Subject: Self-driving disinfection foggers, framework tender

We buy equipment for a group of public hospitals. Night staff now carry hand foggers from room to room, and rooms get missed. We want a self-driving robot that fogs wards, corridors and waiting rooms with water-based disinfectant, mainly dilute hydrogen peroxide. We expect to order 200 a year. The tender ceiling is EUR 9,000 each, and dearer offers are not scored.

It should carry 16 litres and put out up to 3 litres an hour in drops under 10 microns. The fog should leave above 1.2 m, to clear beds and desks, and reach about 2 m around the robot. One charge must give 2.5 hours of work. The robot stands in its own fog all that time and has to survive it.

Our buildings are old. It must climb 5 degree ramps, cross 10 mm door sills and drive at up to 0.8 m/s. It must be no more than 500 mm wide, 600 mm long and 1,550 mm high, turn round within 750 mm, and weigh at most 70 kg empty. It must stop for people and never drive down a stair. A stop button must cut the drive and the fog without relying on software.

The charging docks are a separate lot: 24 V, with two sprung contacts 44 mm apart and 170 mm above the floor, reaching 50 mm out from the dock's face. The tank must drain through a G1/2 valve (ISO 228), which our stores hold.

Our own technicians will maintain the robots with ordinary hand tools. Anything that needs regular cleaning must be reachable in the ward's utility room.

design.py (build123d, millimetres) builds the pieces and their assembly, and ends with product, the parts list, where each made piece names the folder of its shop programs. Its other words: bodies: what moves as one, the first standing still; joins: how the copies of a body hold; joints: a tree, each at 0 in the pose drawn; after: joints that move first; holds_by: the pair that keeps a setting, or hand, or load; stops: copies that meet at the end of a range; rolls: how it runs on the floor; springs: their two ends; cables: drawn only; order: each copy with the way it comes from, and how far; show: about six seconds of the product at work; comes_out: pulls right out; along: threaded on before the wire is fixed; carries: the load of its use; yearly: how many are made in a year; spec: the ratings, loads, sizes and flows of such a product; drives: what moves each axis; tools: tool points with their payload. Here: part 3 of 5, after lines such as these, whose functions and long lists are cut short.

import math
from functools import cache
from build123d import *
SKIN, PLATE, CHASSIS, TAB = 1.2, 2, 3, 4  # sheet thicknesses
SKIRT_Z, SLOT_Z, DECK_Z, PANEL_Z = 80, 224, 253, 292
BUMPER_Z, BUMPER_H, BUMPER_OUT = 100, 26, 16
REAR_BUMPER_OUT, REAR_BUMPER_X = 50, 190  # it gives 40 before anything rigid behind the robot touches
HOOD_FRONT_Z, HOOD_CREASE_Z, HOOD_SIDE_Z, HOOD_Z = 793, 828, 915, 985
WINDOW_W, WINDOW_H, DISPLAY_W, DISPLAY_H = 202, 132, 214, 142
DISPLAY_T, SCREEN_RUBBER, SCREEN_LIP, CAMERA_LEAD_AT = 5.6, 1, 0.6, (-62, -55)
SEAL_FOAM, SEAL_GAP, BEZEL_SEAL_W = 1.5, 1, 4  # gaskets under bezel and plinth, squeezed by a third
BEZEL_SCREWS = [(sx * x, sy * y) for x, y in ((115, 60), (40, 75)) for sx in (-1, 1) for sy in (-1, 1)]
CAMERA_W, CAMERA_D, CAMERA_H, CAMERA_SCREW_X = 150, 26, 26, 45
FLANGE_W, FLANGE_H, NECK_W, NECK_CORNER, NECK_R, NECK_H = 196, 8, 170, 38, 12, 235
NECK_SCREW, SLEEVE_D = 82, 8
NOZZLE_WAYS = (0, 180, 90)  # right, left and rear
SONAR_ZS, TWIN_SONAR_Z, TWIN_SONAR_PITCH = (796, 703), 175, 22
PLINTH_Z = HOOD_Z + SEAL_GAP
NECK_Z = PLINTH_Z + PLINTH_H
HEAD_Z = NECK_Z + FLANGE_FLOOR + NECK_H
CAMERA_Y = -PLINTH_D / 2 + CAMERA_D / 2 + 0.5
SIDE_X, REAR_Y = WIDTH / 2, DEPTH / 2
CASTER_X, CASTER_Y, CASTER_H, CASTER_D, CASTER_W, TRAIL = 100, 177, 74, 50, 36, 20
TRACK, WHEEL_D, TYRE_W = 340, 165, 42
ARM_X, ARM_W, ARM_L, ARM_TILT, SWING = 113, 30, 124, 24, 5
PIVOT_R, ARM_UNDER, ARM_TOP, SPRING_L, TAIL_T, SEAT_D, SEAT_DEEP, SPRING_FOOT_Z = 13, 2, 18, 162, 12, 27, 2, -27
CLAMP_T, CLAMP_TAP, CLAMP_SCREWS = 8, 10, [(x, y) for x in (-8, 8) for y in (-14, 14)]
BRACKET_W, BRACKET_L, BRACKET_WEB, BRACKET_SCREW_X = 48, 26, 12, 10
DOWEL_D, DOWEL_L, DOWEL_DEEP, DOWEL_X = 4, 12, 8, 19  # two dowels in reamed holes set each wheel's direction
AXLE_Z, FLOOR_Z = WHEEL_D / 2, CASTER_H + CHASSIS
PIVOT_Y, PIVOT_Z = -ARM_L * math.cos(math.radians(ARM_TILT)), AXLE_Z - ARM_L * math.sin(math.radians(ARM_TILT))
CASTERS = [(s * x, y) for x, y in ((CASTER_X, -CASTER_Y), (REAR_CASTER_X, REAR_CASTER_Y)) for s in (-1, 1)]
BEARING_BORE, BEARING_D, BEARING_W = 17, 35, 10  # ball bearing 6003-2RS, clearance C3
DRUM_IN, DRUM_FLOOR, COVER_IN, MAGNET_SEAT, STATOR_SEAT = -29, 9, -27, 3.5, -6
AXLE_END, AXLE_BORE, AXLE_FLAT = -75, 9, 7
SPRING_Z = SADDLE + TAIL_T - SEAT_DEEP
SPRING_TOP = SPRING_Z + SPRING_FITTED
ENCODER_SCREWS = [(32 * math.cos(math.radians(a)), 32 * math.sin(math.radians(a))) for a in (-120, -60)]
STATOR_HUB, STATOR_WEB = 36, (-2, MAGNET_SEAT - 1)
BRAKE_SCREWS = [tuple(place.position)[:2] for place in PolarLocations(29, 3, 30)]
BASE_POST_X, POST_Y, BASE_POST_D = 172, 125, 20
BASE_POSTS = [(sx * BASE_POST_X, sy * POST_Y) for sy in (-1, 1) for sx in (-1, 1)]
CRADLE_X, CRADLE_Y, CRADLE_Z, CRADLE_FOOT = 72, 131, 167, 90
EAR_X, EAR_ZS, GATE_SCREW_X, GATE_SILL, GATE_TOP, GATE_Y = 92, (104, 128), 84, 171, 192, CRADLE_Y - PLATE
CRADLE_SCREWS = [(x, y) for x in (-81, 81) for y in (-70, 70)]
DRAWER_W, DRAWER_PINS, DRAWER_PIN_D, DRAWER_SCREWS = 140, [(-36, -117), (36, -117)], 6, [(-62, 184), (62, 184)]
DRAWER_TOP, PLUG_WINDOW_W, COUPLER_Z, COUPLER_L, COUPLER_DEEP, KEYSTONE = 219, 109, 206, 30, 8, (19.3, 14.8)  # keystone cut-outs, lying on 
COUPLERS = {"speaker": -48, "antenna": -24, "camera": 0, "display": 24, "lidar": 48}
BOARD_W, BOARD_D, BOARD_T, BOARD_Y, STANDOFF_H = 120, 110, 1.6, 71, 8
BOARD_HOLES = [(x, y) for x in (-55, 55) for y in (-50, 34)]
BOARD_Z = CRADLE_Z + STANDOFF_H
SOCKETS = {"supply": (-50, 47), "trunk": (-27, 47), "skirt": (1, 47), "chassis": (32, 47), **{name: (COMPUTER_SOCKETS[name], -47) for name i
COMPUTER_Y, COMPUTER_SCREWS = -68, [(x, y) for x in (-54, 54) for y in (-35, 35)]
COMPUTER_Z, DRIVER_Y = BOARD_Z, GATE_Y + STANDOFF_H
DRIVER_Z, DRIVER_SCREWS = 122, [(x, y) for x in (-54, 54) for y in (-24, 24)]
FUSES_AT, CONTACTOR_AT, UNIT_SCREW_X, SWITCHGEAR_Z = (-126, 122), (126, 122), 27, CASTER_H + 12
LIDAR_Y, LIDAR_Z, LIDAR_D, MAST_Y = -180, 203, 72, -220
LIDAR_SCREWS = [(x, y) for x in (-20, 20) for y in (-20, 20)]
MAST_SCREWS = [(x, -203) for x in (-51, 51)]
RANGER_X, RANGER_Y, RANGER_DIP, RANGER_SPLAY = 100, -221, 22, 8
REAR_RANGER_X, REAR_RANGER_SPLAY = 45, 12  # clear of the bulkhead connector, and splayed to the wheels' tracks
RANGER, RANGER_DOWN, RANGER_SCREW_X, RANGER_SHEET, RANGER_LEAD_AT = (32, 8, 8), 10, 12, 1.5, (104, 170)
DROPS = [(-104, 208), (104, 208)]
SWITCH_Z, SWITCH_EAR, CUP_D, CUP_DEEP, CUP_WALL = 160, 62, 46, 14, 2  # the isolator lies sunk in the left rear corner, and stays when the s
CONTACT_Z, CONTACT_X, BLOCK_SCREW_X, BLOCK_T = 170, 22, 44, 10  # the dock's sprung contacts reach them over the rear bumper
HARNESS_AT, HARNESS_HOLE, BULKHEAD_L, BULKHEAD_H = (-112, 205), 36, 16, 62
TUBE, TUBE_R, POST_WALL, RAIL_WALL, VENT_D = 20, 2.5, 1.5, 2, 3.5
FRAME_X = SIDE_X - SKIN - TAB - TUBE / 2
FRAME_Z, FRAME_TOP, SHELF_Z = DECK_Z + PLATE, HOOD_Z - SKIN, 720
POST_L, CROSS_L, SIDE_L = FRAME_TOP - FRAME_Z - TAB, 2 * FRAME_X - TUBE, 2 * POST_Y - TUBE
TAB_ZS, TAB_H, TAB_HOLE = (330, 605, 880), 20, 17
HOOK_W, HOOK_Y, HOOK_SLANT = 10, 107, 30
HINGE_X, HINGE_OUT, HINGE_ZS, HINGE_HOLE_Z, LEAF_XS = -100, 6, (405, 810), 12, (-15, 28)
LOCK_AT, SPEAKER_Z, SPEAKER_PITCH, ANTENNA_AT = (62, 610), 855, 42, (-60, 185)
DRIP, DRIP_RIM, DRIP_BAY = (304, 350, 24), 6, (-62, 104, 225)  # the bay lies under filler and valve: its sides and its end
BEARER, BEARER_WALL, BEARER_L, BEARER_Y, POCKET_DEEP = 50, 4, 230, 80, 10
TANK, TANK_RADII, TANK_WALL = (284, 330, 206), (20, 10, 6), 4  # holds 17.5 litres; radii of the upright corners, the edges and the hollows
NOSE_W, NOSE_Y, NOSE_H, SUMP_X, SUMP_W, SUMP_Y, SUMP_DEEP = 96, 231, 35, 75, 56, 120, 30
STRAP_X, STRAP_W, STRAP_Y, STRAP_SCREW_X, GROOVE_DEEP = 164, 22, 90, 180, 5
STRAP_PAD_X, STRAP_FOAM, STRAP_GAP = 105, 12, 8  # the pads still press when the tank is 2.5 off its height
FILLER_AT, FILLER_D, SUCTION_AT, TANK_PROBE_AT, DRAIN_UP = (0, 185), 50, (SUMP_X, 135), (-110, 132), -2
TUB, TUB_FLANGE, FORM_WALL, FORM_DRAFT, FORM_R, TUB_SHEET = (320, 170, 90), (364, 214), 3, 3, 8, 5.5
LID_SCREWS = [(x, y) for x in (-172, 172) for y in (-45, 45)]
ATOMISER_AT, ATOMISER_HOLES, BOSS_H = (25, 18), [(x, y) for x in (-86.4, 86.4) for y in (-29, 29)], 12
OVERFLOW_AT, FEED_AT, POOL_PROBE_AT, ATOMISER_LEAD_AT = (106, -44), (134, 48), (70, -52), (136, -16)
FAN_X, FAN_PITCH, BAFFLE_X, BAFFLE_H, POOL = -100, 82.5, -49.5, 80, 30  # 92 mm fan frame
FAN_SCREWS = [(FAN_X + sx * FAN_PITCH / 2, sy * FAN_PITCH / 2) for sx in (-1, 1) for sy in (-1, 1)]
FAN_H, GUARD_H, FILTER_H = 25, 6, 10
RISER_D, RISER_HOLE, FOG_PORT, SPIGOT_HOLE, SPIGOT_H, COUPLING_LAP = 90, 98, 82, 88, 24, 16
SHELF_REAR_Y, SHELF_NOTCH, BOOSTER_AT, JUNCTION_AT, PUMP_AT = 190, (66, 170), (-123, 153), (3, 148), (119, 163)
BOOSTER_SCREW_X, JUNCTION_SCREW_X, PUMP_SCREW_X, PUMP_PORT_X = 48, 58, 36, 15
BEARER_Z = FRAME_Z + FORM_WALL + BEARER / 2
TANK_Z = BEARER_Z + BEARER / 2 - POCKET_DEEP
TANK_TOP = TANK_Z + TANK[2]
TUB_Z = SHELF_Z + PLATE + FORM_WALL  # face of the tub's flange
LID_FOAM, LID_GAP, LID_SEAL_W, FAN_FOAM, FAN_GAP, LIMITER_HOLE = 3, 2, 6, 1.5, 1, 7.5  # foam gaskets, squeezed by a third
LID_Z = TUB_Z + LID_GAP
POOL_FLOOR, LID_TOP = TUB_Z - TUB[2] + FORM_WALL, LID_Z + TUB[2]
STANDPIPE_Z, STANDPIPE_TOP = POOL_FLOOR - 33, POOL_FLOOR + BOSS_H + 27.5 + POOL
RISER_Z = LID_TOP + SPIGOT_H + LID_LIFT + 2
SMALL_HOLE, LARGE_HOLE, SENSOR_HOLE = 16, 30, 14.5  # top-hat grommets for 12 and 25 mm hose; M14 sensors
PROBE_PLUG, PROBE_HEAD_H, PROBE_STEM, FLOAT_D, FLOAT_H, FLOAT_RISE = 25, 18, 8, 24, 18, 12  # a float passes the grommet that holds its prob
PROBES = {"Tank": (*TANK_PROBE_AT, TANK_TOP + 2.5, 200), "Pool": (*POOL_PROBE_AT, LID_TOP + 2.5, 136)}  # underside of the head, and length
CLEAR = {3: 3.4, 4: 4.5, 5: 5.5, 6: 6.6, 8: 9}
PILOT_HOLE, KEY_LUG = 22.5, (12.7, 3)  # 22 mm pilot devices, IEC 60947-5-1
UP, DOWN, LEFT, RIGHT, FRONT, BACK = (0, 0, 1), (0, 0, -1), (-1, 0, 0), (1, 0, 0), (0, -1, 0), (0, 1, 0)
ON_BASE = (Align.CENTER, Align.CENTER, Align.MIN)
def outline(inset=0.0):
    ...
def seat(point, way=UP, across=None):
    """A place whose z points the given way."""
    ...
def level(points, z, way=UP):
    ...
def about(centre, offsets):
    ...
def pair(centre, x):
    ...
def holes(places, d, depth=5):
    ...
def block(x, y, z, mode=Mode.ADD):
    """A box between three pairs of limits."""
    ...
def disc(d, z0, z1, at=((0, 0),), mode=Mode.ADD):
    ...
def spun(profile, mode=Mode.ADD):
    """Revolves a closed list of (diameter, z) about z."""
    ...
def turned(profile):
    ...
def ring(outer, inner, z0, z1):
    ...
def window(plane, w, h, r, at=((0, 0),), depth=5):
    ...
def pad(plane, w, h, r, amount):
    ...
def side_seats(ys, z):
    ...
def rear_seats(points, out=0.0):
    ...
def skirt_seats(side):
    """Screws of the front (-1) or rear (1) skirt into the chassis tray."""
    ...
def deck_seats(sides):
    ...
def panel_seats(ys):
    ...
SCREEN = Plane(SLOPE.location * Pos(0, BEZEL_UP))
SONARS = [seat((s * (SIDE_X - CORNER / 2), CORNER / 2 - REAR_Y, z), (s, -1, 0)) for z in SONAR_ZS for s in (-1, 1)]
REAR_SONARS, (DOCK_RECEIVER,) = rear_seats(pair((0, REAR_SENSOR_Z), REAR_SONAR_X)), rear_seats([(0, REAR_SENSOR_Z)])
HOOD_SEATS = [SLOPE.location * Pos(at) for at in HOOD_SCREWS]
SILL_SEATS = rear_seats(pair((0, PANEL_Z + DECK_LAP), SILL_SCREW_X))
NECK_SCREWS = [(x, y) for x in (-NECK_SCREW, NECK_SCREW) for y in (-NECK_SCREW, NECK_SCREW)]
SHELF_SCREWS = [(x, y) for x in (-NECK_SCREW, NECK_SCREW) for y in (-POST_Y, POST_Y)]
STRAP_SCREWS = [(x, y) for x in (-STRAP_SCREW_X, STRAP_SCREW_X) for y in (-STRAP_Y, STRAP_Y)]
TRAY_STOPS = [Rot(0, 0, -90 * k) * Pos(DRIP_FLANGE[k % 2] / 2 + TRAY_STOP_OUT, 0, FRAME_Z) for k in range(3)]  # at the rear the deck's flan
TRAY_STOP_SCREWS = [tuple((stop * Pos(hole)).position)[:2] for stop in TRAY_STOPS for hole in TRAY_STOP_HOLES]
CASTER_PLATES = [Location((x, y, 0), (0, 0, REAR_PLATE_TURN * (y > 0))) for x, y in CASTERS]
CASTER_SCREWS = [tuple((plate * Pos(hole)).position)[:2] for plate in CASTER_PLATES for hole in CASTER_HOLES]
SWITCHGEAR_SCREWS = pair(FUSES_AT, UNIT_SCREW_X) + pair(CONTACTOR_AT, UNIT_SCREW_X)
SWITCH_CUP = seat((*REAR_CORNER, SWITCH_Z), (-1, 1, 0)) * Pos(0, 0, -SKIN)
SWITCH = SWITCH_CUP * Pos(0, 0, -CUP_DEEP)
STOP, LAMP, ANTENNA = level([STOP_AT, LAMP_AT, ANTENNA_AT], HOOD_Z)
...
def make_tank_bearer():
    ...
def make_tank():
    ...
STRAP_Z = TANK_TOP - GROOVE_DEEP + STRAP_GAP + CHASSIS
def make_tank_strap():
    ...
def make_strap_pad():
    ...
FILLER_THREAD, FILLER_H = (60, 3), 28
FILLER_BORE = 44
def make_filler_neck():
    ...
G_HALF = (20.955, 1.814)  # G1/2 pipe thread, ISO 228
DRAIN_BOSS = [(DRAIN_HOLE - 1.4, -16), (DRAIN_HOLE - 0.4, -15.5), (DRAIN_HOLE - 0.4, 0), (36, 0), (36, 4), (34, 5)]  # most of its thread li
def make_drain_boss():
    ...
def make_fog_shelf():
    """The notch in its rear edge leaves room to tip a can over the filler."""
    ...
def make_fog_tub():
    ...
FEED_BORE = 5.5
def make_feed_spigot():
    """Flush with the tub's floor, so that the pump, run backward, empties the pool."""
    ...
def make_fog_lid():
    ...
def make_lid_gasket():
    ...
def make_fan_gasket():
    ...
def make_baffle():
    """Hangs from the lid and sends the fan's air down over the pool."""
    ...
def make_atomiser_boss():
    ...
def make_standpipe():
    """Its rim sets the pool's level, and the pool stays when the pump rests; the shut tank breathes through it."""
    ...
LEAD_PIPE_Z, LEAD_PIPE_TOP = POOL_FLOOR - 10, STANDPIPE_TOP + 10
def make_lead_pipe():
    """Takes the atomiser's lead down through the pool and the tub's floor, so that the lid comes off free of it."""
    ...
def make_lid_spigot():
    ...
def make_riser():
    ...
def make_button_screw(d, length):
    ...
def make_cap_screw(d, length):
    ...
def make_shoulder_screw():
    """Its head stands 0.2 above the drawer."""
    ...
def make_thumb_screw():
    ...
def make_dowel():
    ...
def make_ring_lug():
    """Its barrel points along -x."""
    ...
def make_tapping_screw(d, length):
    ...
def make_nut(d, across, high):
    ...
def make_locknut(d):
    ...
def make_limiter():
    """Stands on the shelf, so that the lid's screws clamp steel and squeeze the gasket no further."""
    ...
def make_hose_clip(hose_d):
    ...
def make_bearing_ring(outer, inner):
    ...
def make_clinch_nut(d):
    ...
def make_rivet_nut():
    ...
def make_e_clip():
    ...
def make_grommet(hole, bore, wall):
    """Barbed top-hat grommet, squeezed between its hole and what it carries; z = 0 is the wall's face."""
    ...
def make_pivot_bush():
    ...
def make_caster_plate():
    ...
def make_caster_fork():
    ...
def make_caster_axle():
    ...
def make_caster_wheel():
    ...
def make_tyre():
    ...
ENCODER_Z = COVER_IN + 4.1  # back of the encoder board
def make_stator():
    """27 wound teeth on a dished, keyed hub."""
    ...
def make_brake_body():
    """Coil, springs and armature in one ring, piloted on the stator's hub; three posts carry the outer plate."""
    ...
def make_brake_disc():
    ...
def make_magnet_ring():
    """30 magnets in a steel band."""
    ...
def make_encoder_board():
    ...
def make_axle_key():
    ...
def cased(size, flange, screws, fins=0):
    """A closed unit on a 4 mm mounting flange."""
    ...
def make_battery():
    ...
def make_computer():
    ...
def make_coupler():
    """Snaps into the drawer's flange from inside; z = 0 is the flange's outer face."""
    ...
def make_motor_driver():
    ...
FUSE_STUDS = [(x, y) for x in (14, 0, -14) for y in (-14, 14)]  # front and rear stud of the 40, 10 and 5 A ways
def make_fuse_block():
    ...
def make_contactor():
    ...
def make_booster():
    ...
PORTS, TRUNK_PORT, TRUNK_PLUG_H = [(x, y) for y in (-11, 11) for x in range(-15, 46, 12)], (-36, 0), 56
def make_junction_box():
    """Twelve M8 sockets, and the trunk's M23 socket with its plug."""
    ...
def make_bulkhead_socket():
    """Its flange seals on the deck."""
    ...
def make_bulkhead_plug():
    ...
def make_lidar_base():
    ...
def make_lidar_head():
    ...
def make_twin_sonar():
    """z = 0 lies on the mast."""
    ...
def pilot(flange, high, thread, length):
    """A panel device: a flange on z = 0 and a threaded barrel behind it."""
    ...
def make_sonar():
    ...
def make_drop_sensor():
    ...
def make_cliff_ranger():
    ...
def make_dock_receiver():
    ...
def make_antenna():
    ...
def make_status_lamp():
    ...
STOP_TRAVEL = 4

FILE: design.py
def keyed(profile):
    """A pilot device with the lug that keeps it from turning."""
    with BuildPart() as device:
        spun(profile)
        block((10.5, KEY_LUG[0]), (-KEY_LUG[1] / 2, KEY_LUG[1] / 2), (-1, 0))
    return device.part


def make_stop_switch():
    return keyed(pilot(30, 2, 22, 42) + [(28, 9), (14.1, 9), (14.1, -6), (18, -6), (18, -12), (0, -12)])


def make_stop_knob():
    with BuildPart() as knob:
        spun([(0, -8), (17.8, -8), (17.8, -6), (14, -6), (14, 9 + STOP_TRAVEL), (30, 9 + STOP_TRAVEL), (34, 16), (34, 31), (0, 31)])
        fillet(knob.edges().sort_by(Axis.Z)[-1], 7)
    return knob.part


SWITCH_L = 38


def make_main_switch():
    return keyed(pilot(30, 3, 22, SWITCH_L) + [(10.1, 3), (10.1, -7), (14.1, -7), (14.1, -10), (0, -10)])


def make_main_switch_key():
    with BuildPart() as key:
        spun([(0, -10), (14, -10), (14, -7.1), (10, -7.1), (10, 3), (20, 3), (20, 6), (0, 6)])
        pad(Plane.XY.offset(6), 26, 6, 2.5, 8)
    return key.part


def make_bumper():
    rim = outline()
    with BuildPart() as bumper:
        with BuildLine() as path:
            FilletPolyline((-SIDE_X, rim[7][1] + 8), rim[7], *rim[:3], (SIDE_X, rim[2][1] + 8), radius=2 * SKIN)
        with BuildSketch(Plane(origin=(-SIDE_X, rim[7][1] + 8, 0), x_dir=LEFT, z_dir=BACK)) as section:
            Rectangle(BUMPER_OUT, BUMPER_H, align=Align.MIN)
            fillet(section.vertices().group_by(Axis.X)[-1], 10)
            with Locations((BUMPER_OUT / 2, BUMPER_H / 2)):
                Ellipse(4, 8, mode=Mode.SUBTRACT)
        sweep(path=path.line)
    return bumper.part


def make_rear_bumper():
    """A deep hollow section round the rear wall and most of its corners"""
    right, left = outline()[4:6]
    end = (REAR_BUMPER_X, sum(right) - REAR_BUMPER_X)
    with BuildPart() as bumper:
        with BuildLine() as path:
            FilletPolyline(end, right, left, (-end[0], end[1]), radius=2 * SKIN)
        with BuildSketch(Plane(origin=end, x_dir=(1, 1, 0), z_dir=(1, -1, 0))) as section:
            Rectangle(REAR_BUMPER_OUT, BUMPER_H, align=Align.MIN)
            fillet(section.vertices().group_by(Axis.X)[-1], 10)
            offset(amount=-2.5, mode=Mode.SUBTRACT)
        sweep(path=path.line)
    return bumper.part


def make_display():
    with BuildPart() as display:
        pad(Plane.XY, DISPLAY_W, DISPLAY_H, 4, DISPLAY_T)
        pad(Plane.XY, 140, 80, 4, -14)
    return display.part


def make_depth_camera():
    with BuildPart() as camera:
        pad(Plane.XZ.offset(-CAMERA_D / 2).shift_origin((0, CAMERA_D / 2, CAMERA_H / 2)), CAMERA_W, CAMERA_H, 4, CAMERA_D)
        for x, d in ((-38, 9), (0, 7), (36, 12)):
            holes([seat((x, -CAMERA_D / 2, CAMERA_H / 2 + 4), FRONT)], d, 1.5)
        disc(CAMERA_BOSS_D, -SEAL_GAP, 0, pair((0, 0), CAMERA_SCREW_X))
        holes(level(pair((0, 0), CAMERA_SCREW_X), 0), 3, 7)
    return camera.part


def make_speaker():
    with BuildPart() as speaker:
        pad(Plane.XY, 52, 52, 4, 6)
        spun([(0, 6), (46, 6), (30, 16), (30, 26), (0, 26)])
        spun([(0, 0), (44, 0), (16, 8), (0, 6)], Mode.SUBTRACT)
        holes(level(SPEAKER_SCREWS, 0), 3, 7)
    return speaker.part


# ---------------------------------------------------------------- bought units: door
def hinge_leaf(side, back, reach, knuckles, screw_x):
    """About the pin, which runs along z; the leaf's back lies at y = -back."""
    block((side * 4.5, side * reach), (-back, 0), (-20, 20))
    for z0, z1 in knuckles:
        disc(8, z0, z1)
        block((0, side * 5), (-3.5, 0), (z0, z1))
    holes([seat((screw_x, -back, z), FRONT) for z in (-HINGE_HOLE_Z, HINGE_HOLE_Z)], 4, 7)


def make_hinge_fixed_leaf():
    with BuildPart() as leaf:
        hinge_leaf(-1, HINGE_OUT, 22, [(-20, -8), (8, 20)], LEAF_XS[0])
        disc(4, -8, 8)
    return leaf.part


def make_hinge_door_leaf():
    with BuildPart() as leaf:
        hinge_leaf(1, HINGE_OUT - PLATE, 36, [(-7.9, 7.9)], LEAF_XS[1])
        disc(4.1, -8, 8, mode=Mode.SUBTRACT)
    return leaf.part


def make_lock_body():
    with BuildPart() as body:
        spun([(12.1, -LOCK_L), *pilot(23, 3, LOCK_D, LOCK_L)[1:], (15, 3), (15, 1), (12.1, 1)])
        for s in (-1, 1):
            block((s * LOCK_FLATS / 2, s * LOCK_D), (-LOCK_D, LOCK_D), (-LOCK_L, 0), Mode.SUBTRACT)
    return body.part


def make_lock_barrel():
    with BuildPart() as barrel:
        spun([(0, -LOCK_L - 0.1), (12, -LOCK_L - 0.1), (12, 1), (14.8, 1), (14.8, 3), (0, 3)])
        block((-4, 4), (-4, 4), (-LOCK_L - 0.1 - PLATE, -LOCK_L))
        block((-0.8, 0.8), (-4, 4), (-2, 3), Mode.SUBTRACT)
        holes([seat((0, 0, -LOCK_L - PLATE))], 5, 9)
    return barrel.part


# ---------------------------------------------------------------- bought units: liquid and fog
def make_filler_cap():
    d = FILLER_THREAD[0]
    with BuildPart() as cap:
        spun([(0, 0), (d, 0), (d, -17), (d + 8, -17), (d + 8, 2), (d + 5, 4), (0, 4)])
        with PolarLocations(d / 2 + 5, 12):
            Cylinder(2.5, 40, mode=Mode.SUBTRACT)
    return cap.part


def make_strainer():
    d = FILLER_BORE - 0.4
    with BuildPart() as basket:
        spun([(0, -70), (d - 8, -70), (d, 0), (d + 10, 0), (d + 10, 1.5), (d - 2, 1.5), (d - 10, -69), (0, -69)])
        with GridLocations(5, 0, 5, 1):
            with Locations((0, 0, -70)):
                Box(1.5, 22, 4, mode=Mode.SUBTRACT)
    return basket.part


VALVE_Z, BALL_R, VALVE_GAP = 13, 9, 1.2  # the ball, from the valve's shoulder; the washer is squeezed 20%


def make_drain_valve():
    with BuildPart() as valve:
        spun([(10, -11), (G_HALF[0], -11), (G_HALF[0], 0), (27, 0), (27, 26), (14, 28), (14, 41), (15, 41), (13, 47), (10, 47)])
        holes([seat((0, 8, VALVE_Z), BACK)], 8.1, 8)
        with Locations((0, 0, VALVE_Z)):
            Sphere(BALL_R + 0.02, mode=Mode.SUBTRACT)
    return valve.part


def make_drain_plug():
    """The ball and its lever, shut; z is the stem."""
    with BuildPart() as plug:
        Sphere(BALL_R)
        disc(8, 0, 16)
        pad(Plane(origin=(10, 0, 16)), 44, 10, 4, 5)
        holes([seat((0, 0, 0), RIGHT)], 10, 10)
    return plug.part

def make_level_probe(length):
    """A head, a plug that fills the grommet, and a stem with the reed switch between two collars."""
    low, high = 2 - length, 2 + FLOAT_H + FLOAT_RISE - length
    collars = [(14, -length), (14, low), (PROBE_STEM, low), (PROBE_STEM, high), (14, high), (14, high + 2), (PROBE_STEM, high + 2)]
    return turned([(0, -length), *collars, (PROBE_STEM, -16), (PROBE_PLUG - 3, -16), (PROBE_PLUG, -12), (PROBE_PLUG, 0), (30, 0), (30, PROBE_HEAD_H), (0, PROBE_HEAD_H)])


def make_float():
    """Hollow, with a ring magnet inside; it lies on its lower collar, as in a dry robot."""
    with BuildPart() as body:
        disc(FLOAT_D, 0, FLOAT_H)
        fillet(body.edges().filter_by(GeomType.CIRCLE), 2)
        holes([seat((0, 0, 0))], PROBE_STEM + 0.6, FLOAT_H)
    return body.part


def make_leak_sensor():
    with BuildPart() as sensor:
        block((-20, 7), (0, 5), (-26, 6))
        holes([seat((0, 0, 0), BACK)], 2.4, 6)
    return sensor.part


def make_atomiser():
    """Six discs in two staggered rows, with the level probe between them."""
    cups = [(x + s * 12, s * 24) for s in (-1, 1) for x in (-45, 0, 45)]
    with BuildPart() as atomiser:
        pad(Plane.XY, 188, 84.5, 10, 0.8)
        pad(Plane.XY, 159, 84.5, 6, 25)
        disc(28, 25, 27.5, cups)
        holes(level(cups, 27.5), 16, 2)
        block((79, 86), (-5, 5), (9, 19))
        disc(7, 25, 38, [(22, 0)])
        with Locations((22, 0, 41)):
            Sphere(7)
        holes(level(ATOMISER_HOLES, 0), 4.2, 1)
    return atomiser.part


def make_fan_frame():
    with BuildPart() as frame:
        pad(Plane.XY, 92, 92, 5, FAN_H)
        holes([seat((0, 0, 0))], 88, FAN_H)
        with PolarLocations(0, 2, 45, 180):
            Box(90, 4, 3, align=ON_BASE)
        spun([(0, 0), (34, 0), (34, 3), (26, 3), (26, 15), (29, 15), (29, 18), (0, 18)])
        holes(level(about((-FAN_X, 0), FAN_SCREWS), 0), CLEAR[4], FAN_H)
    return frame.part


def make_fan_impeller():
    with BuildPart() as impeller:
        with PolarLocations(28.5, 7):
            with Locations(Location((0, 0, 13.5), (40, 0, 0))):
                Box(26, 21, 1.2)
        disc(36, 4, 23)
        disc(26.1, 4, 18, mode=Mode.SUBTRACT)
        disc(29.1, 14.9, 18, mode=Mode.SUBTRACT)
    return impeller.part


def make_fan_guard():
    with BuildPart() as guard:
        pad(Plane.XY, 94, 94, 5, GUARD_H)
        holes([seat((0, 0, 0))], 88, GUARD_H)
        with GridLocations(0, 14, 1, 5):
            Box(90, 2, 2, align=ON_BASE)
        holes(level(about((-FAN_X, 0), FAN_SCREWS), 0), CLEAR[4], 7)
        holes(level(about((-FAN_X, 0), FAN_SCREWS), GUARD_H), 8, 3)
    return guard.part


def make_fan_filter():
    """The cover with its filter mat, which is not drawn; it snaps over the guard, and comes off by hand"""
    with BuildPart() as cover:
        pad(Plane.XY.offset(-2), 97, 97, 6.5, FILTER_H + 2)
        window(Plane.XY.offset(GUARD_H / 2), 94.2, 94.2, 5, depth=GUARD_H / 2)
        window(Plane.XY, 93.2, 93.2, 5, depth=FILTER_H - 1.5)
        for y in range(-32, 33, 8):
            window(Plane.XY, 2 * math.sqrt(42 ** 2 - (abs(y) + 2) ** 2), 5, 2, [(0, y)], FILTER_H)
    return cover.part


PUMP_H, BARB = 46, 20


def make_pump():
    """Both barbs point down; the tube between them is drawn without its rollers"""
    x = PUMP_PORT_X
    with BuildPart() as pump:
        cased((52, 32, PUMP_H), (86, 24), pair((0, 0), PUMP_SCREW_X))
        with Locations(seat((0, 16, 25), BACK)):
            Cylinder(15, 44, align=ON_BASE)
        disc(8.3, -BARB, 0, pair((0, 0), x))
        with BuildLine() as path:
            Line((-x, 0, -BARB), (-x, 0, 25))
            ThreePointArc((-x, 0, 25), (0, 0, 25 + x), (x, 0, 25))
            Line((x, 0, 25), (x, 0, -BARB))
        with BuildSketch(Plane(origin=(-x, 0, -BARB))):
            Circle(FEED_BORE / 2)
        sweep(path=path.line, mode=Mode.SUBTRACT)
    return pump.part


def hose(outer, inner, corners, radius):
    with BuildPart() as tube:
        with BuildLine() as path:
            FilletPolyline(*corners, radius=radius)
        with BuildSketch(Plane(origin=corners[0], z_dir=UP)):
            Circle(outer / 2)
            Circle(inner / 2, mode=Mode.SUBTRACT)
        sweep(path=path.line)
    return tube.part


PUMP_Z = SHELF_Z + PLATE


def make_suction_hose():
    return hose(12, 8, [(*SUCTION_AT, TANK_Z - SUMP_DEEP + 10), (*SUCTION_AT, 570), (*PUMP_PORTS[0], 660), (*PUMP_PORTS[0], PUMP_Z - 4)], 45)


def make_feed_hose():
    return hose(12, 8, [(*FEED_AT, POOL_FLOOR - 7), (*FEED_AT, 560), (*PUMP_PORTS[1], 560), (*PUMP_PORTS[1], PUMP_Z - 4)], 45)


COUPLING_ZS = (LID_TOP + SPIGOT_H - COUPLING_LAP - 3, RISER_Z + COUPLING_LAP + 3)


def make_riser_coupling():
    return ring(RISER_D + 6, RISER_D - 0.4, *COUPLING_ZS)


def make_coupling_clip():
    d = RISER_D + 6
    with BuildPart() as clip:
        add(ring(d + 1.2, d - 0.2, 0, 9))
        with Locations(seat((0, d / 2 + 3.5, 4.5), RIGHT)):
            Cylinder(3.6, 22)
        pad(Plane(origin=(19, d / 2 + 5.5, 4.5), x_dir=RIGHT, z_dir=FRONT), 18, 16, 4, 4)  # thumb key
    return clip.part


def make_overflow_hose():
    return ring(25, 19.2, TANK_TOP - 20, STANDPIPE_Z + 22)


# ---------------------------------------------------------------- places
SIDES = (-1, 1)
NAMES = ("left", "right")
ARMS = [Pos(s * ARM_X, 0, 0) * ARM for s in SIDES]
WHEELS = [ARM * seat((s * TRACK / 2, ARM_L, 0), (s, 0, 0), (0, -s, 0)) for s in SIDES]
PIVOTS = [Pos(s * ARM_X, PIVOT_Y, PIVOT_Z) for s in SIDES]
PINS = [seat((s * (ARM_X - BRACKET_W / 2), PIVOT_Y, PIVOT_Z), (s, 0, 0), (0, -s, 0)) for s in SIDES]
CLAMPS = [arm * seat((0, ARM_L, -AXLE_FLAT), DOWN) for arm in ARMS]
CASTER_AXLES = [seat((x, y - TRAIL, CASTER_D / 2), RIGHT) for x, y in CASTERS]
POSTS = [(sx * FRAME_X, sy * POST_Y) for sy in SIDES for sx in SIDES]
RANGER_BRACKETS = [Location((s * RANGER_X, RANGER_Y, DECK_Z), (0, 0, s * RANGER_SPLAY)) for s in SIDES]
RANGER_BRACKETS += [Location((s * REAR_RANGER_X, -RANGER_Y, DECK_Z), (0, 0, 180 - s * REAR_RANGER_SPLAY)) for s in SIDES]
RANGERS = [bracket * RANGER_SEAT for bracket in RANGER_BRACKETS]
BULKHEAD = Pos(*HARNESS_AT, FRAME_Z)
BEHIND = Rot(180, 0, 0)
LOCK = seat((LOCK_AT[0], REAR_Y + PLATE, LOCK_AT[1]), BACK, RIGHT)
HINGES = [Pos(HINGE_X, REAR_Y + HINGE_OUT, z) for z in HINGE_ZS]
CONTACTS = rear_seats(pair((0, CONTACT_Z), CONTACT_X), BLOCK_T - CONTACT_HEAD)
TERMINALS = [seat((x, REAR_Y, z), FRONT, (1, 0, 1)) for x, z in pair((0, CONTACT_Z), CONTACT_X)]  # on the block's back; the lugs point down to the left
HOOKS = [seat((s * (SIDE_X - SKIN), y, z - HOOK_DROP), (-s, 0, 0)) for s in SIDES for y in (-HOOK_Y, HOOK_Y) for z in TAB_ZS[1:]]
FLOATS = {name: (x, y, z + 2 - length) for name, (x, y, z, length) in PROBES.items()}
DRAIN = seat((SUMP_X, TANK[1] / 2, DRAIN_Z), BACK, LEFT)
VALVE = DRAIN * Pos(0, 0, DRAIN_BOSS[-1][1] + VALVE_GAP)
VALVE_AT = tuple(round(v, 2) for v in (VALVE * Pos(0, 0, VALVE_Z)).position)
LEAK_AT = (LEAK_PILOT[0], BEARER_Y + LEAK_PILOT[1], BEARER_Z + LEAK_PILOT[2])
CAP_Z = TANK_TOP + FILLER_H + 1.5
FAN_Z = LID_TOP + FAN_GAP
COMPUTER_SEATS = level(about((0, COMPUTER_Y), COMPUTER_SCREWS), COMPUTER_Z)
BOSSES = about(ATOMISER_AT, ATOMISER_HOLES)
END_PANEL_SEATS = panel_seats([s * (POST_Y + TAB_HOLE) for s in SIDES])
PANEL_SEATS = END_PANEL_SEATS + side_seats([s * (POST_Y - TAB_HOLE) for s in SIDES], TAB_ZS[0])


def behind(places, t):
    """The same places on the other face of a wall."""
    return [place * Pos(0, 0, -t) * BEHIND for place in places]


def spring_seats(z):
    """On the axes of both springs."""
    return [arm * Pos(0, SPRING_L, z) for arm in ARMS]


# Each row of screws: its standard, and its places. Those of running gear, posts and lock carry a locking patch, unless they have a locknut.
SCREWS = {
    "Caster screw": ("ISO7380 M6x12", level(CASTER_SCREWS, CASTER_H - 2.5, DOWN)),
    "Bracket screw": ("ISO7380 M6x16", level(BRACKET_SCREWS, FLOOR_Z) + level(FOOT_SCREWS, FLOOR_Z + TAB)),
    "Spring post screw": ("ISO7380 M6x12", behind(spring_seats(SPRING_FOOT_Z), TAB)),
    "Spring cap screw": ("ISO4762 M6x14", spring_seats(SPRING_TOP + 4)),
    "Clamp screw": ("ISO4762 M5x16", [clamp * Pos(x, y, CLAMP_T) for clamp in CLAMPS for x, y in CLAMP_SCREWS]),
    "Cover screw": ("ISO7380 M4x10", [wheel * Pos(x, y, COVER_OUT) * BEHIND for wheel in WHEELS for x, y in COVER_HOLES]),
    "Encoder screw": ("ISO7380 M3x6", [wheel * Pos(x, y, ENCODER_Z - 1.6) * BEHIND for wheel in WHEELS for x, y in ENCODER_SCREWS]),
    "Brake screw": ("ISO7380 M3x10", [wheel * Pos(x, y, STATOR_WEB[0]) * BEHIND for wheel in WHEELS for x, y in BRAKE_SCREWS]),
    "Post screw": ("ISO4762 M8x16", level(BASE_POSTS, CASTER_H, DOWN)),
    "Cradle screw": ("ISO7380 M5x8", level(CRADLE_SCREWS, FLOOR_Z + PLATE)),
    "Mudguard screw": ("ISO7380 M4x8", level(GUARD_SCREWS, FLOOR_Z + SKIN)),
    "Gate screw": ("ISO7380 M5x10", [place * Pos(0, 0, CHASSIS) for place in GATE_SEATS]),
    "Drawer screw": ("ISO7380 M4x8", [place * Pos(0, 0, CHASSIS) for place in DRAWER_SEATS]),
    "Mast screw": ("ISO7380 M5x8", level(MAST_SCREWS, FLOOR_Z + PLATE)),
    "Board screw": ("ISO7380 M3x6", level(about((0, BOARD_Y), BOARD_HOLES), BOARD_Z + BOARD_T)),
    "Computer screw": ("ISO7380 M4x10", [place * Pos(0, 0, 4) for place in COMPUTER_SEATS]),
    "Driver screw": ("ISO7380 M4x10", [place * Pos(0, 0, 4) for place in DRIVER_SEATS]),
    "Switchgear screw": ("ISO7380 M4x10", level(SWITCHGEAR_SCREWS, SWITCHGEAR_Z + 4)),
    "Lidar screw": ("ISO7380 M3x6", level(about((0, LIDAR_Y), LIDAR_SCREWS), LIDAR_Z - PLATE, DOWN)),
    "Sonar screw": ("ISO7380 M3x6", TWIN_SONAR_SCREWS),
    "Ranger screw": ("ISO7380 M3x10", [ranger * Pos(x, y, RANGER[2]) for ranger in RANGERS for x, y in pair((0, 0), RANGER_SCREW_X)]),
    "Skirt screw": ("ISO7380 M4x8", skirt_seats(-1) + skirt_seats(1) + deck_seats(SIDES)),
    "Block screw": ("ISO7380 M4x10", behind(rear_seats(pair((0, CONTACT_Z), BLOCK_SCREW_X)), SKIN)),
    "Frame screw": ("ISO4762 M8x16", level(BASE_POSTS, FRAME_Z + TAB)),
    "Strap screw": ("ISO7380 M5x12", level(STRAP_SCREWS, FRAME_Z + CHASSIS)),
    "Tray stop screw": ("ISO7380 M5x8", level(TRAY_STOP_SCREWS, FRAME_Z + CHASSIS)),
    "Leak sensor screw": ("TAPPING 2x12", [seat((LEAK_AT[0], LEAK_AT[1] + 5, LEAK_AT[2]), BACK)]),
    "Shelf screw": ("ISO7380 M5x16", level(SHELF_SCREWS, PUMP_Z)),
    "Unit screw": ("ISO7380 M4x10", level(UNIT_SCREWS, PUMP_Z + 4)),
    "Atomiser screw": ("TAPPING 3.5x9.5", level(BOSSES, POOL_FLOOR + BOSS_H + 0.8)),
    "Fan screw": ("ISO7380 M4x40", level(FAN_SCREWS, FAN_Z + FAN_H + GUARD_H - 3)),
    "Panel screw": ("ISO7380 M4x6", PANEL_SEATS),
    "Sill screw": ("ISO7380 M4x8", SILL_SEATS),
    "Hinge screw": ("ISO7380 M4x10", behind(rear_seats(leaf_screws(LEAF_XS[0])), SKIN + CHASSIS)),
    "Door screw": ("ISO7380 M4x6", behind(rear_seats(leaf_screws(LEAF_XS[1])), 0)),
    "Cam screw": ("ISO7380 M5x8", behind([LOCK], LOCK_L + 0.1 + PLATE + 1.2)),
    "Speaker screw": ("ISO7380 M3x6", SPEAKER_SEATS),
    "Bezel screw": ("TAPPING 3x8", behind([SCREEN.location * Pos(x, y) for x, y in BEZEL_SCREWS], SKIN)),
    "Camera screw": ("ISO7380 M3x6", level(pair((0, CAMERA_Y), CAMERA_SCREW_X), FRAME_TOP, DOWN)),
    "Hood screw": ("ISO7380 M4x6", HOOD_SEATS),
    "Neck screw": ("ISO7380 M5x55", level(NECK_SCREWS, NECK_Z + FLANGE_H + 1.2)),
}


# Each row of nuts, placed on the face that it bears on
TRAY_NUTS = level(CRADLE_SCREWS + MAST_SCREWS, CASTER_H, DOWN)
SMALL_TRAY_NUTS = level(GUARD_SCREWS, CASTER_H, DOWN) + behind(skirt_seats(-1) + skirt_seats(1), SKIN + CHASSIS)
BRACKET_NUTS = level(FOOT_SCREWS, CASTER_H, DOWN)
GATE_NUTS, DRAWER_NUTS = behind(GATE_SEATS, PLATE), level(DRAWER_PINS, CRADLE_Z - PLATE, DOWN) + behind(DRAWER_SEATS, PLATE)
DECK_NUTS, SILL_NUTS = behind(deck_seats(SIDES), SKIN + PLATE), behind(SILL_SEATS, SKIN + PLATE)
STRAP_NUTS = level(STRAP_SCREWS + TRAY_STOP_SCREWS, DECK_Z, DOWN)
SHELF_NUTS = level(LID_SCREWS + UNIT_SCREWS, SHELF_Z, DOWN)


def screws(name):
    standard, places = SCREWS[name]
    kind, size = standard.split()
    make = {"ISO7380": make_button_screw, "ISO4762": make_cap_screw, "TAPPING": make_tapping_screw}[kind]
    return copies(make(*map(float, size.lstrip("M").split("x"))), places)


def copies(piece, places):
    return [place * piece for place in places]


if __name__ == "__main__":
    assembly = Compound(children=[
        make_chassis_tray(),  # Chassis tray-1
        *copies(make_clinch_nut(5), TRAY_NUTS),  # Tray nut
        *copies(make_clinch_nut(4), SMALL_TRAY_NUTS),  # Small tray nut
        *copies(make_clinch_nut(6), level(CASTER_SCREWS, FLOOR_Z)),  # Caster nut
        *copies(make_locknut(6), BRACKET_NUTS),  # Bracket nut
        *copies(make_caster_plate(), CASTER_PLATES),  # Caster plate
        *copies(make_caster_fork(), level(CASTERS, 0)),  # Caster fork
        *copies(make_caster_axle(), CASTER_AXLES),  # Caster axle
        *copies(make_caster_wheel(), CASTER_AXLES),  # Caster wheel
        *copies(make_pivot_bracket(), PIVOTS),  # Pivot bracket
        *copies(make_dowel(), level(DOWELS, CASTER_H - DOWEL_DEEP)),  # Bracket dowel
        *copies(make_suspension_arm(), ARMS),  # Suspension arm
        *copies(make_pivot_bush(), [pivot * seat((s * ARM_W / 2, 0, 0), (s, 0, 0)) for pivot in PIVOTS for s in SIDES]),  # Pivot bush
        *copies(make_pivot_pin(), PINS),  # Pivot pin
        *copies(make_e_clip(), [pin * Pos(0, 0, PIN_GRIP + 0.05) for pin in PINS]),  # Pin clip
        *copies(make_axle_clamp(), CLAMPS),  # Axle clamp
        *copies(make_spring_foot(), [Pos(s * ARM_X, 0, 0) for s in SIDES]),  # Spring foot
        *copies(make_spring_post(), spring_seats(SPRING_FOOT_Z)),  # Spring post
        *copies(make_droop_pad(), spring_seats(SPRING_FOOT_Z)),  # Droop pad
        *copies(make_suspension_spring(), spring_seats(SPRING_Z)),  # Suspension spring
        *copies(make_bump_sleeve(), spring_seats(SPRING_TOP - 3)),  # Bump sleeve
        *copies(make_spring_cap(), spring_seats(SPRING_TOP)),  # Spring cap
        *copies(make_wheel_axle(), WHEELS),  # Wheel axle
        *copies(make_axle_key(), WHEELS),  # Axle key
        *copies(make_stator(), WHEELS),  # Stator
        *copies(make_brake_body(), WHEELS),  # Brake body
        *copies(make_brake_disc(), WHEELS),  # Brake disc
        *copies(make_encoder_board(), [wheel * Pos(0, 0, ENCODER_Z) for wheel in WHEELS]),  # Encoder board
        *copies(ring(56, 42, 0, 1.5), [wheel * Pos(0, 0, COVER_IN) for wheel in WHEELS]),  # Encoder ring
        *copies(make_bearing_ring(22.8, BEARING_BORE), [wheel * Pos(0, 0, z) for wheel in WHEELS for z in (OUTER_BEARING, INNER_BEARING)]),  # Bearing inner ring
        *copies(make_bearing_ring(BEARING_D, 23), [wheel * Pos(0, 0, z) for wheel in WHEELS for z in (OUTER_BEARING, INNER_BEARING)]),  # Bearing outer ring
        *copies(make_magnet_ring(), WHEELS),  # Magnet ring
        *copies(make_wheel_drum(), WHEELS),  # Wheel drum
        *copies(make_wheel_cover(), WHEELS),  # Wheel cover
        *copies(make_tyre(), WHEELS),  # Tyre
        *copies(make_mudguard(), [Rot(0, 0, 180), Rot(0, 0, 0)]),  # Mudguard
        *copies(make_base_post(), level(BASE_POSTS, FLOOR_Z)),  # Base post
        Pos(0, 0, FLOOR_Z) * make_battery(),  # Battery-1
        *copies(make_battery_pad(), [seat((0, 0, CRADLE_Z - PLATE), DOWN), *[seat((s * (CRADLE_X - PLATE), -24, DRIVER_Z), (-s, 0, 0)) for s in SIDES]]),  # Battery pad
        *copies(make_battery_end_pad(), [seat((0, s * GATE_Y, sum(EAR_ZS) / 2), (0, -s, 0), RIGHT) for s in SIDES]),  # Battery end pad
        make_battery_cradle(),  # Battery cradle-1
        make_battery_gate(),  # Battery gate-1
        *copies(make_clinch_nut(5), GATE_NUTS),  # Gate nut
        make_electronics_drawer(),  # Electronics drawer-1
        *copies(make_clinch_nut(4), DRAWER_NUTS),  # Drawer nut
        *copies(make_coupler(), [seat((x, GATE_Y, COUPLER_Z), BACK, LEFT) for x in COUPLERS.values()]),  # Coupler
        *copies(make_shoulder_screw(), level(DRAWER_PINS, CRADLE_Z)),  # Shoulder screw
        *copies(ring(4.2, 3, 0, STANDOFF_H), level(about((0, BOARD_Y), BOARD_HOLES), CRADLE_Z)),  # Board standoff
        *copies(ring(M4_STANDOFF, 4, 0, STANDOFF_H), [place * Pos(0, 0, -STANDOFF_H) for place in COMPUTER_SEATS + DRIVER_SEATS]),  # Unit standoff
        Pos(0, BOARD_Y, BOARD_Z) * make_control_board(),  # Control board-1
        Pos(0, COMPUTER_Y, COMPUTER_Z) * make_computer(),  # Computer-1
        seat((0, DRIVER_Y, DRIVER_Z), BACK, LEFT) * make_motor_driver(),  # Motor driver-1
        *copies(ring(M4_STANDOFF, 4, 0, SWITCHGEAR_Z - CASTER_H), level(SWITCHGEAR_SCREWS, CASTER_H)),  # Switchgear standoff
        Pos(*FUSES_AT, SWITCHGEAR_Z) * make_fuse_block(),  # Fuse block-1
        Pos(*CONTACTOR_AT, SWITCHGEAR_Z) * make_contactor(),  # Contactor-1
        *copies(make_drop_sensor(), level(DROPS, CASTER_H, DOWN)),  # Drop sensor
        *copies(make_nut(18, 24, 4), level(DROPS, FLOOR_Z)),  # Drop sensor nut
        make_sensor_mast(),  # Sensor mast-1
        Pos(0, LIDAR_Y, LIDAR_Z) * make_lidar_base(),  # Lidar base-1
        Pos(0, LIDAR_Y, LIDAR_Z) * make_lidar_head(),  # Lidar head-1
        seat((0, MAST_Y, TWIN_SONAR_Z), FRONT, RIGHT) * make_twin_sonar(),  # Twin sonar-1
        make_lidar_deck(),  # Lidar deck-1
        *copies(make_clinch_nut(4), DECK_NUTS),  # Deck nut
        make_front_skirt(),  # Front skirt-1
        Pos(0, 0, BUMPER_Z) * make_bumper(),  # Bumper-1
        make_rear_skirt(),  # Rear skirt-1
        Pos(0, 0, BUMPER_Z) * make_rear_bumper(),  # Rear bumper-1
        SWITCH_CUP * make_switch_cup(),  # Switch cup-1
        make_drip_strip(),  # Drip strip-1
        *copies(make_sonar(), REAR_SONARS),  # Rear sonar
        DOCK_RECEIVER * make_dock_receiver(),  # Dock receiver-1
        seat((0, REAR_Y, CONTACT_Z), BACK, LEFT) * make_contact_block(),  # Contact block-1
        *copies(make_charge_contact(), CONTACTS),  # Charge contact
        *copies(ring(12, 6.4, 0, WASHER_T), TERMINALS),  # Contact washer
        *copies(make_nut(6, 10, NUT_H), [place * Pos(0, 0, z) for z in (WASHER_T, LUG_Z + LUG_T + WAVE_T) for place in TERMINALS]),  # Contact nut
        *copies(make_ring_lug(), [place * Pos(0, 0, LUG_Z) for place in TERMINALS]),  # Ring lug
        *copies(ring(12, 6.4, 0, WAVE_T), [place * Pos(0, 0, LUG_Z + LUG_T) for place in TERMINALS]),  # Lug washer
        SWITCH * make_main_switch(),  # Main switch-1
        SWITCH * make_main_switch_key(),  # Main switch key-1
        *copies(make_nut(22, 27, 4), behind([SWITCH], CUP_WALL) + behind([STOP, LAMP], SKIN)),  # Panel nut
        *copies(make_deck_spacer(), level(BASE_POSTS, SLOT_Z)),  # Deck spacer
        make_upper_deck(),  # Upper deck-1
        *copies(make_ranger_bracket(), RANGER_BRACKETS),  # Ranger bracket
        *copies(make_cliff_ranger(), RANGERS),  # Cliff ranger
        Pos(*RANGER_LEAD_AT, SLOT_Z) * make_grommet(SMALL_HOLE, 12, PLATE),  # Ranger grommet-1
        BULKHEAD * make_bulkhead_socket(),  # Bulkhead socket-1
        behind([BULKHEAD], PLATE)[0] * make_nut(HARNESS_HOLE, 41, 5),  # Bulkhead nut-1
        BULKHEAD * make_bulkhead_plug(),  # Bulkhead plug-1
        *copies(make_clinch_nut(5), STRAP_NUTS),  # Strap nut
        *copies(make_clinch_nut(4), SILL_NUTS),  # Sill nut
        *copies(make_grommet(HARNESS_HOLE, HARNESS_HOLE - 4, PLATE), [Pos(*HARNESS_AT, z) for z in (SLOT_Z, PUMP_Z)]),  # Harness grommet
        *copies(make_frame_foot(), [Location((x, y, FRAME_Z), (0, 0, 180 * (x < 0))) for x, y in BASE_POSTS]),  # Frame foot
        *copies(make_frame_post(), level(POSTS, FRAME_TOP - POST_L / 2)),  # Frame post
        *copies(make_panel_tab(), [seat((math.copysign(SIDE_X - SKIN - TAB, x), y, z), (x, 0, 0)) for x, y in POSTS for z in TAB_ZS]),  # Panel tab
        *copies(make_side_rail(), [seat((s * FRAME_X, 0, FRAME_TOP - TUBE / 2), BACK, RIGHT) for s in SIDES]),  # Side rail
        *copies(make_cross_rail(), [seat((0, s * y, z - TUBE / 2), RIGHT, BACK) for y, z in ((POST_Y, SHELF_Z), (NECK_SCREW, FRAME_TOP)) for s in SIDES]),  # Cross rail
        *copies(make_rivet_nut(), level(SHELF_SCREWS, SHELF_Z) + level(NECK_SCREWS, FRAME_TOP)),  # Rivet nut
        Pos(0, 0, FRAME_Z + DRIP[2]) * BEHIND * make_drip_tray(),  # Drip tray-1
        *copies(make_tank_bearer(), [Pos(0, s * BEARER_Y, BEARER_Z) for s in SIDES]),  # Tank bearer

        *copies(make_tray_stop(), TRAY_STOPS),  # Tray stop
        Pos(*LEAK_AT) * make_leak_sensor(),  # Leak sensor-1
        Pos(0, 0, TANK_Z) * make_tank(),  # Tank-1
        *copies(make_tank_strap(), [Pos(0, s * STRAP_Y, 0) for s in SIDES]),  # Tank strap
        *copies(make_strap_pad(), [seat((x, s * STRAP_Y, STRAP_Z - CHASSIS), DOWN) for s in SIDES for x in (-STRAP_PAD_X, STRAP_PAD_X)]),  # Strap pad
        Pos(*FILLER_AT, TANK_TOP) * make_filler_neck(),  # Filler neck-1
        Pos(*FILLER_AT, TANK_TOP + FILLER_H) * make_strainer(),  # Strainer-1
        Pos(*FILLER_AT, CAP_Z) * make_filler_cap(),  # Filler cap-1
        DRAIN * make_drain_boss(),  # Drain boss-1
        VALVE * ring(27, 21, -VALVE_GAP - 0.15, 0.15),  # Drain washer-1
        VALVE * make_drain_valve(),  # Drain valve-1
        Pos(*VALVE_AT) * make_drain_plug(),  # Drain valve lever-1
        Pos(*SUCTION_AT, TANK_TOP) * make_grommet(SMALL_HOLE, 12, TANK_WALL),  # Hose grommet-1
        *copies(make_grommet(LARGE_HOLE, PROBE_PLUG, TANK_WALL), [Pos(*TANK_PROBE_AT, TANK_TOP), Pos(*POOL_PROBE_AT, LID_TOP)]),  # Probe grommet
        Pos(*OVERFLOW_AT, TANK_TOP) * make_grommet(LARGE_HOLE, 25, TANK_WALL),  # Overflow grommet-1
        *copies(make_grommet(SMALL_HOLE, 5.4, FORM_WALL), [Pos(*ATOMISER_LEAD_AT, LEAD_PIPE_TOP), Pos(*CAMERA_LEAD_AT, HOOD_Z)]),  # Lead grommet
        Pos(PROBES["Tank"][:3]) * make_level_probe(PROBES["Tank"][3]),  # Tank probe-1
        Pos(FLOATS["Tank"]) * make_float(),  # Tank float-1
        Pos(PROBES["Pool"][:3]) * make_level_probe(PROBES["Pool"][3]),  # Pool probe-1
        Pos(FLOATS["Pool"]) * make_float(),  # Pool float-1
        make_suction_hose(),  # Suction hose-1
        make_feed_hose(),  # Feed hose-1
        Pos(*OVERFLOW_AT, 0) * make_overflow_hose(),  # Overflow hose-1
        *copies(make_hose_clip(12), level(PUMP_PORTS, PUMP_Z - 15) + level([FEED_AT], POOL_FLOOR - 18)),  # Hose clip
        Pos(*OVERFLOW_AT, STANDPIPE_Z + 8) * make_hose_clip(25),  # Overflow clip-1
        Pos(0, 0, SHELF_Z) * make_fog_shelf(),  # Fog shelf-1
        *copies(make_clinch_nut(4), SHELF_NUTS),  # Shelf nut
        *copies(make_limiter(), level(LID_SCREWS, PUMP_Z)),  # Lid limiter
        *copies(make_thumb_screw(), level(LID_SCREWS, LID_Z + FORM_WALL + 1)),  # Lid screw
        Pos(*PUMP_AT, PUMP_Z) * make_pump(),  # Pump-1
        Pos(*BOOSTER_AT, PUMP_Z) * make_booster(),  # Booster-1
        Pos(*JUNCTION_AT, PUMP_Z) * make_junction_box(),  # Junction box-1
        Pos(0, 0, TUB_Z) * BEHIND * make_fog_tub(),  # Fog tub-1
        Pos(*OVERFLOW_AT, STANDPIPE_Z) * make_standpipe(),  # Standpipe-1
        Pos(*ATOMISER_LEAD_AT, LEAD_PIPE_Z) * make_lead_pipe(),  # Lead pipe-1
        Pos(*FEED_AT, POOL_FLOOR) * make_feed_spigot(),  # Feed spigot-1
        *copies(make_atomiser_boss(), level(BOSSES, POOL_FLOOR)),  # Atomiser boss
        Pos(*ATOMISER_AT, POOL_FLOOR + BOSS_H) * make_atomiser(),  # Atomiser-1
        Pos(0, 0, TUB_Z + (LID_GAP - LID_FOAM) / 2) * make_lid_gasket(),  # Lid gasket-1
        Pos(0, 0, LID_Z) * make_fog_lid(),  # Fog lid-1
        seat((BAFFLE_X, 0, LID_TOP - FORM_WALL), RIGHT, BACK) * make_baffle(),  # Baffle-1
        Pos(FAN_X, 0, LID_TOP + (FAN_GAP - FAN_FOAM) / 2) * make_fan_gasket(),  # Fan gasket-1
        Pos(FAN_X, 0, FAN_Z) * make_fan_frame(),  # Fan frame-1
        Pos(FAN_X, 0, FAN_Z) * make_fan_impeller(),  # Fan impeller-1
        Pos(FAN_X, 0, FAN_Z + FAN_H) * make_fan_guard(),  # Fan guard-1
        Pos(FAN_X, 0, FAN_Z + FAN_H) * make_fan_filter(),  # Fan filter-1
        *copies(make_locknut(4), level(FAN_SCREWS, LID_TOP - FORM_WALL, DOWN)),  # Fan nut
        Pos(0, 0, LID_TOP) * make_lid_spigot(),  # Lid spigot-1
        make_riser_coupling(),  # Riser coupling-1
        *copies(make_coupling_clip(), [Pos(0, 0, z) for z in (COUPLING_ZS[0] + 3, COUPLING_ZS[1] - 12)]),  # Coupling clip
        Pos(0, 0, RISER_Z) * make_riser(),  # Riser-1
        make_front_panel(),  # Front panel-1
        *copies(make_hood_tab(), [hood_tab_seat(s) for s in SIDES]),  # Hood tab
        *copies(make_sonar(), SONARS[:2]),  # Upper sonar
        *copies(make_sonar(), SONARS[2:]),  # Lower sonar
        *copies(make_nut(14, 19, 4), behind([*SONARS, ANTENNA, *REAR_SONARS, DOCK_RECEIVER], SKIN)),  # Sensor nut
        *copies(make_side_panel(), [seat((s * (SIDE_X - SKIN), 0, 0), (s, 0, 0), (0, s, 0)) for s in SIDES]),  # Side panel
        *copies(make_panel_hook(), HOOKS),  # Panel hook
        make_rear_panel(),  # Rear panel-1
        make_hinge_stiffener(),  # Hinge stiffener-1
        behind([SPEAKER], SKIN)[0] * make_speaker(),  # Speaker-1
        make_service_door(),  # Service door-1
        *copies(make_hinge_fixed_leaf(), HINGES),  # Hinge fixed leaf
        *copies(make_hinge_door_leaf(), HINGES),  # Hinge door leaf
        LOCK * make_lock_body(),  # Lock body-1
        LOCK * make_lock_barrel(),  # Lock barrel-1
        LOCK * Pos(0, 0, -PLATE) * BEHIND * make_nut(LOCK_D, 22, 3),  # Lock nut-1
        LOCK * Pos(0, 0, -LOCK_L - 0.1 - PLATE) * make_lock_cam(),  # Lock cam-1
        behind([LOCK], LOCK_L + 0.1 + PLATE)[0] * ring(15, 5.3, 0, 1.2),  # Cam washer-1
        make_hood(),  # Hood-1
        Pos(0, 0, HOOD_Z) * make_grommet(RISER_HOLE, RISER_D - 2, SKIN),  # Riser grommet-1
        Pos(0, 0, HOOD_Z) * make_plinth_gasket(),  # Plinth gasket-1
        SCREEN.location * make_bezel_gasket(),  # Bezel gasket-1
        SCREEN.location * make_display(),  # Display-1
        SCREEN.location * Pos(0, 0, DISPLAY_T) * make_screen_gasket(),  # Screen gasket-1
        SCREEN.location * make_screen_bezel(),  # Screen bezel-1
        STOP * make_stop_switch(),  # Stop switch-1
        STOP * make_stop_knob(),  # Stop knob-1
        LAMP * make_status_lamp(),  # Status lamp-1
        ANTENNA * make_antenna(),  # Antenna-1
        Pos(0, CAMERA_Y, PLINTH_Z) * make_depth_camera(),  # Depth camera-1
        Pos(0, 0, PLINTH_Z) * make_plinth(),  # Plinth-1
        Pos(0, 0, NECK_Z) * make_neck_flange(),  # Neck flange-1
        *copies(make_neck_sleeve(), level(NECK_SCREWS, HOOD_Z)),  # Neck sleeve
        *copies(ring(15, 5.3, 0, 1.2), level(NECK_SCREWS, NECK_Z + FLANGE_H)),  # Neck washer
        Pos(0, 0, HEAD_Z) * make_head(),  # Head-1
        *copies(make_nozzle(), [Pos(0, 0, HEAD_Z) * Rot(0, 0, turn) * NOZZLE_SEAT for turn in NOZZLE_WAYS]),  # Nozzle
        *screws("Caster screw"),  # Caster screw
        *screws("Bracket screw"),  # Bracket screw
        *screws("Spring post screw"),  # Spring post screw
        *screws("Spring cap screw"),  # Spring cap screw
        *screws("Clamp screw"),  # Clamp screw
        *screws("Cover screw"),  # Cover screw
        *screws("Encoder screw"),  # Encoder screw
        *screws("Brake screw"),  # Brake screw
        *screws("Post screw"),  # Post screw
        *screws("Cradle screw"),  # Cradle screw
        *screws("Mudguard screw"),  # Mudguard screw
        *screws("Gate screw"),  # Gate screw
        *screws("Drawer screw"),  # Drawer screw
        *screws("Mast screw"),  # Mast screw
        *screws("Board screw"),  # Board screw
        *screws("Computer screw"),  # Computer screw
        *screws("Driver screw"),  # Driver screw
        *screws("Switchgear screw"),  # Switchgear screw
        *screws("Lidar screw"),  # Lidar screw
        *screws("Sonar screw"),  # Sonar screw
        *screws("Ranger screw"),  # Ranger screw
        *screws("Skirt screw"),  # Skirt screw
        *screws("Block screw"),  # Block screw
        *screws("Frame screw"),  # Frame screw
        *screws("Strap screw"),  # Strap screw
        *screws("Tray stop screw"),  # Tray stop screw
        *screws("Leak sensor screw"),  # Leak sensor screw
        *screws("Shelf screw"),  # Shelf screw
        *screws("Unit screw"),  # Unit screw
        *screws("Atomiser screw"),  # Atomiser screw
        *screws("Fan screw"),  # Fan screw
        *screws("Panel screw"),  # Panel screw
        *screws("Sill screw"),  # Sill screw
        *screws("Hinge screw"),  # Hinge screw
        *screws("Door screw"),  # Door screw
        *screws("Cam screw"),  # Cam screw
        *screws("Speaker screw"),  # Speaker screw
        *screws("Bezel screw"),  # Bezel screw
        *screws("Camera screw"),  # Camera screw
        *screws("Hood screw"),  # Hood screw
        *screws("Neck screw"),  # Neck screw
    ])


# ---------------------------------------------------------------- product
def made(name, material, finish, **more):
    return {name: {"folder": name.lower().replace(" ", "_").replace("-", "_"), "material": material, "finish": finish, **more}}


def bought(name, what, finish, material, grams, *threads, **more):
    return {name: {"bought": what, "finish": finish, "material": material, "grams": grams, **({"threads": list(threads)} if threads else {}), **more}}


def thread(male, d, pitch, start, end):
    return {"male": male, "d": d, "pitch": pitch, "from": list(start), "to": list(end)}


def barrel(d, pitch, length):
    return thread(True, d, pitch, (0, 0, 0), (0, 0, -length))


def tapped(d, points, z0, z1):
    return [thread(False, d, {3: 0.5, 4: 0.7, 5: 0.8}[d], (x, y, z0), (x, y, z1)) for x, y in points]


def leaf_threads(x, back):
    return [thread(False, 4, 0.7, (x, -back, z), (x, 0, z)) for z in (-HINGE_HOLE_Z, HINGE_HOLE_Z)]


def some(name, first, last=None):
    return [f"{name}-{k}" for k in range(first, (last or first) + 1)]


def share(name, side, each=1):
    """The copies of the left (0) or right (1) drive."""
    return some(name, side * each + 1, (side + 1) * each)


def put(names, way=UP, travel=60):
    return {"put": names.split(", ") if isinstance(names, str) else names, "from": [round(v, 4) + 0 for v in way], "travel": travel}


def slid(names, *moves):
    return {"put": names.split(", "), "path": [list(move) for move in moves]}


def group(name, *steps):
    flat = [step for item in steps for step in (item if isinstance(item, list) else [item])]
    return {"group": name, "steps": [{"put": flat[0].split(", ")}, *flat[1:]]}


def outward(place):
    return tuple(round(v, 4) for v in Plane(place).z_dir)


def by_way(name, places, travel, only=None):
    """The steps that put a row of copies in, one for each way that they point."""
    ways = {}
    for k, place in enumerate(places, 1):
        if only is None or f"{name}-{k}" in only:
            ways.setdefault(outward(place), []).append(f"{name}-{k}")
    return [put(names, way, travel) for way, names in ways.items()]


def driven(name, only=None):
    standard, places = SCREWS[name]
    return by_way(name, places, float(standard.split("x")[1]) + 2, only)


def from_sides(name, places, *moves):
    """The steps that bring a row's left and right copies in; the moves are those of the right ones."""
    return [slid(", ".join(f"{name}-{k}" for k, place in enumerate(places, 1) if place.position.X * s > 0), *[(s * x, y, z) for x, y, z in moves]) for s in SIDES]


def joined(names, to, how):
    return [[name, to, how] for name in (names.split(", ") if isinstance(names, str) else names)]


def lead(d, finish, *corners, arm=None):
    """A cable through corners that are rounded to over three diameters; with arm, its first bend rides on that body."""
    points, through = [Vector(p) for p in corners], []
    ways = [(b - a).normalized() for a, b in zip(points, points[1:])]
    through.append((points[0], ways[0]))
    for p, u, v in zip(points[1:], ways, ways[1:]):
        back = 3.2 * d * math.tan(math.radians(u.get_angle(v)) / 2)
        through += [(p - u * back, u), (p + v * back, v)]
    through.append((points[-1], ways[-1]))
    return {"d": d, "finish": finish, "through": [[arm if arm and k < 4 else "frame", [round(v, 2) for v in p], [round(v, 3) for v in u]] for k, (p, u) in enumerate(through)]}


def socket(name, z):
    """Up from a socket of the control board."""
    x, y = SOCKETS[name]
    return (x, BOARD_Y + y, BOARD_Z + BOARD_T), (x, BOARD_Y + y, z)


def plug(name, across, y):
    """Rearward from a socket on the control board's rear edge."""
    x, z = SOCKETS[name][0] + across, BOARD_Z + BOARD_T + 4
    return (x, BOARD_Y + BOARD_D / 2, z), (x, y, z)


def run(start, *corners):
    """Goes on from a lead's first points, at their level."""
    return (*start, *[(x, y, start[-1][2]) for x, y in corners])


def coupler(name, y):
    """Rearward from a coupler in the drawer's flange."""
    return (COUPLERS[name], GATE_Y - COUPLER_DEEP, COUPLER_Z), (COUPLERS[name], y, COUPLER_Z)


def point(place, *offset):
    return tuple(round(v, 3) for v in (place * Pos(*offset)).position)


def port(k, z):
    """Up from a port of the junction box."""
    x, y = about(JUNCTION_AT, PORTS)[k]
    return (x, y, PUMP_Z + 29), (x, y, z)


def stud(k, z):
    """Up from a stud of the fuse block."""
    x, y = about(FUSES_AT, FUSE_STUDS)[k]
    return (x, y, SWITCHGEAR_Z + 30), (x, y, z)
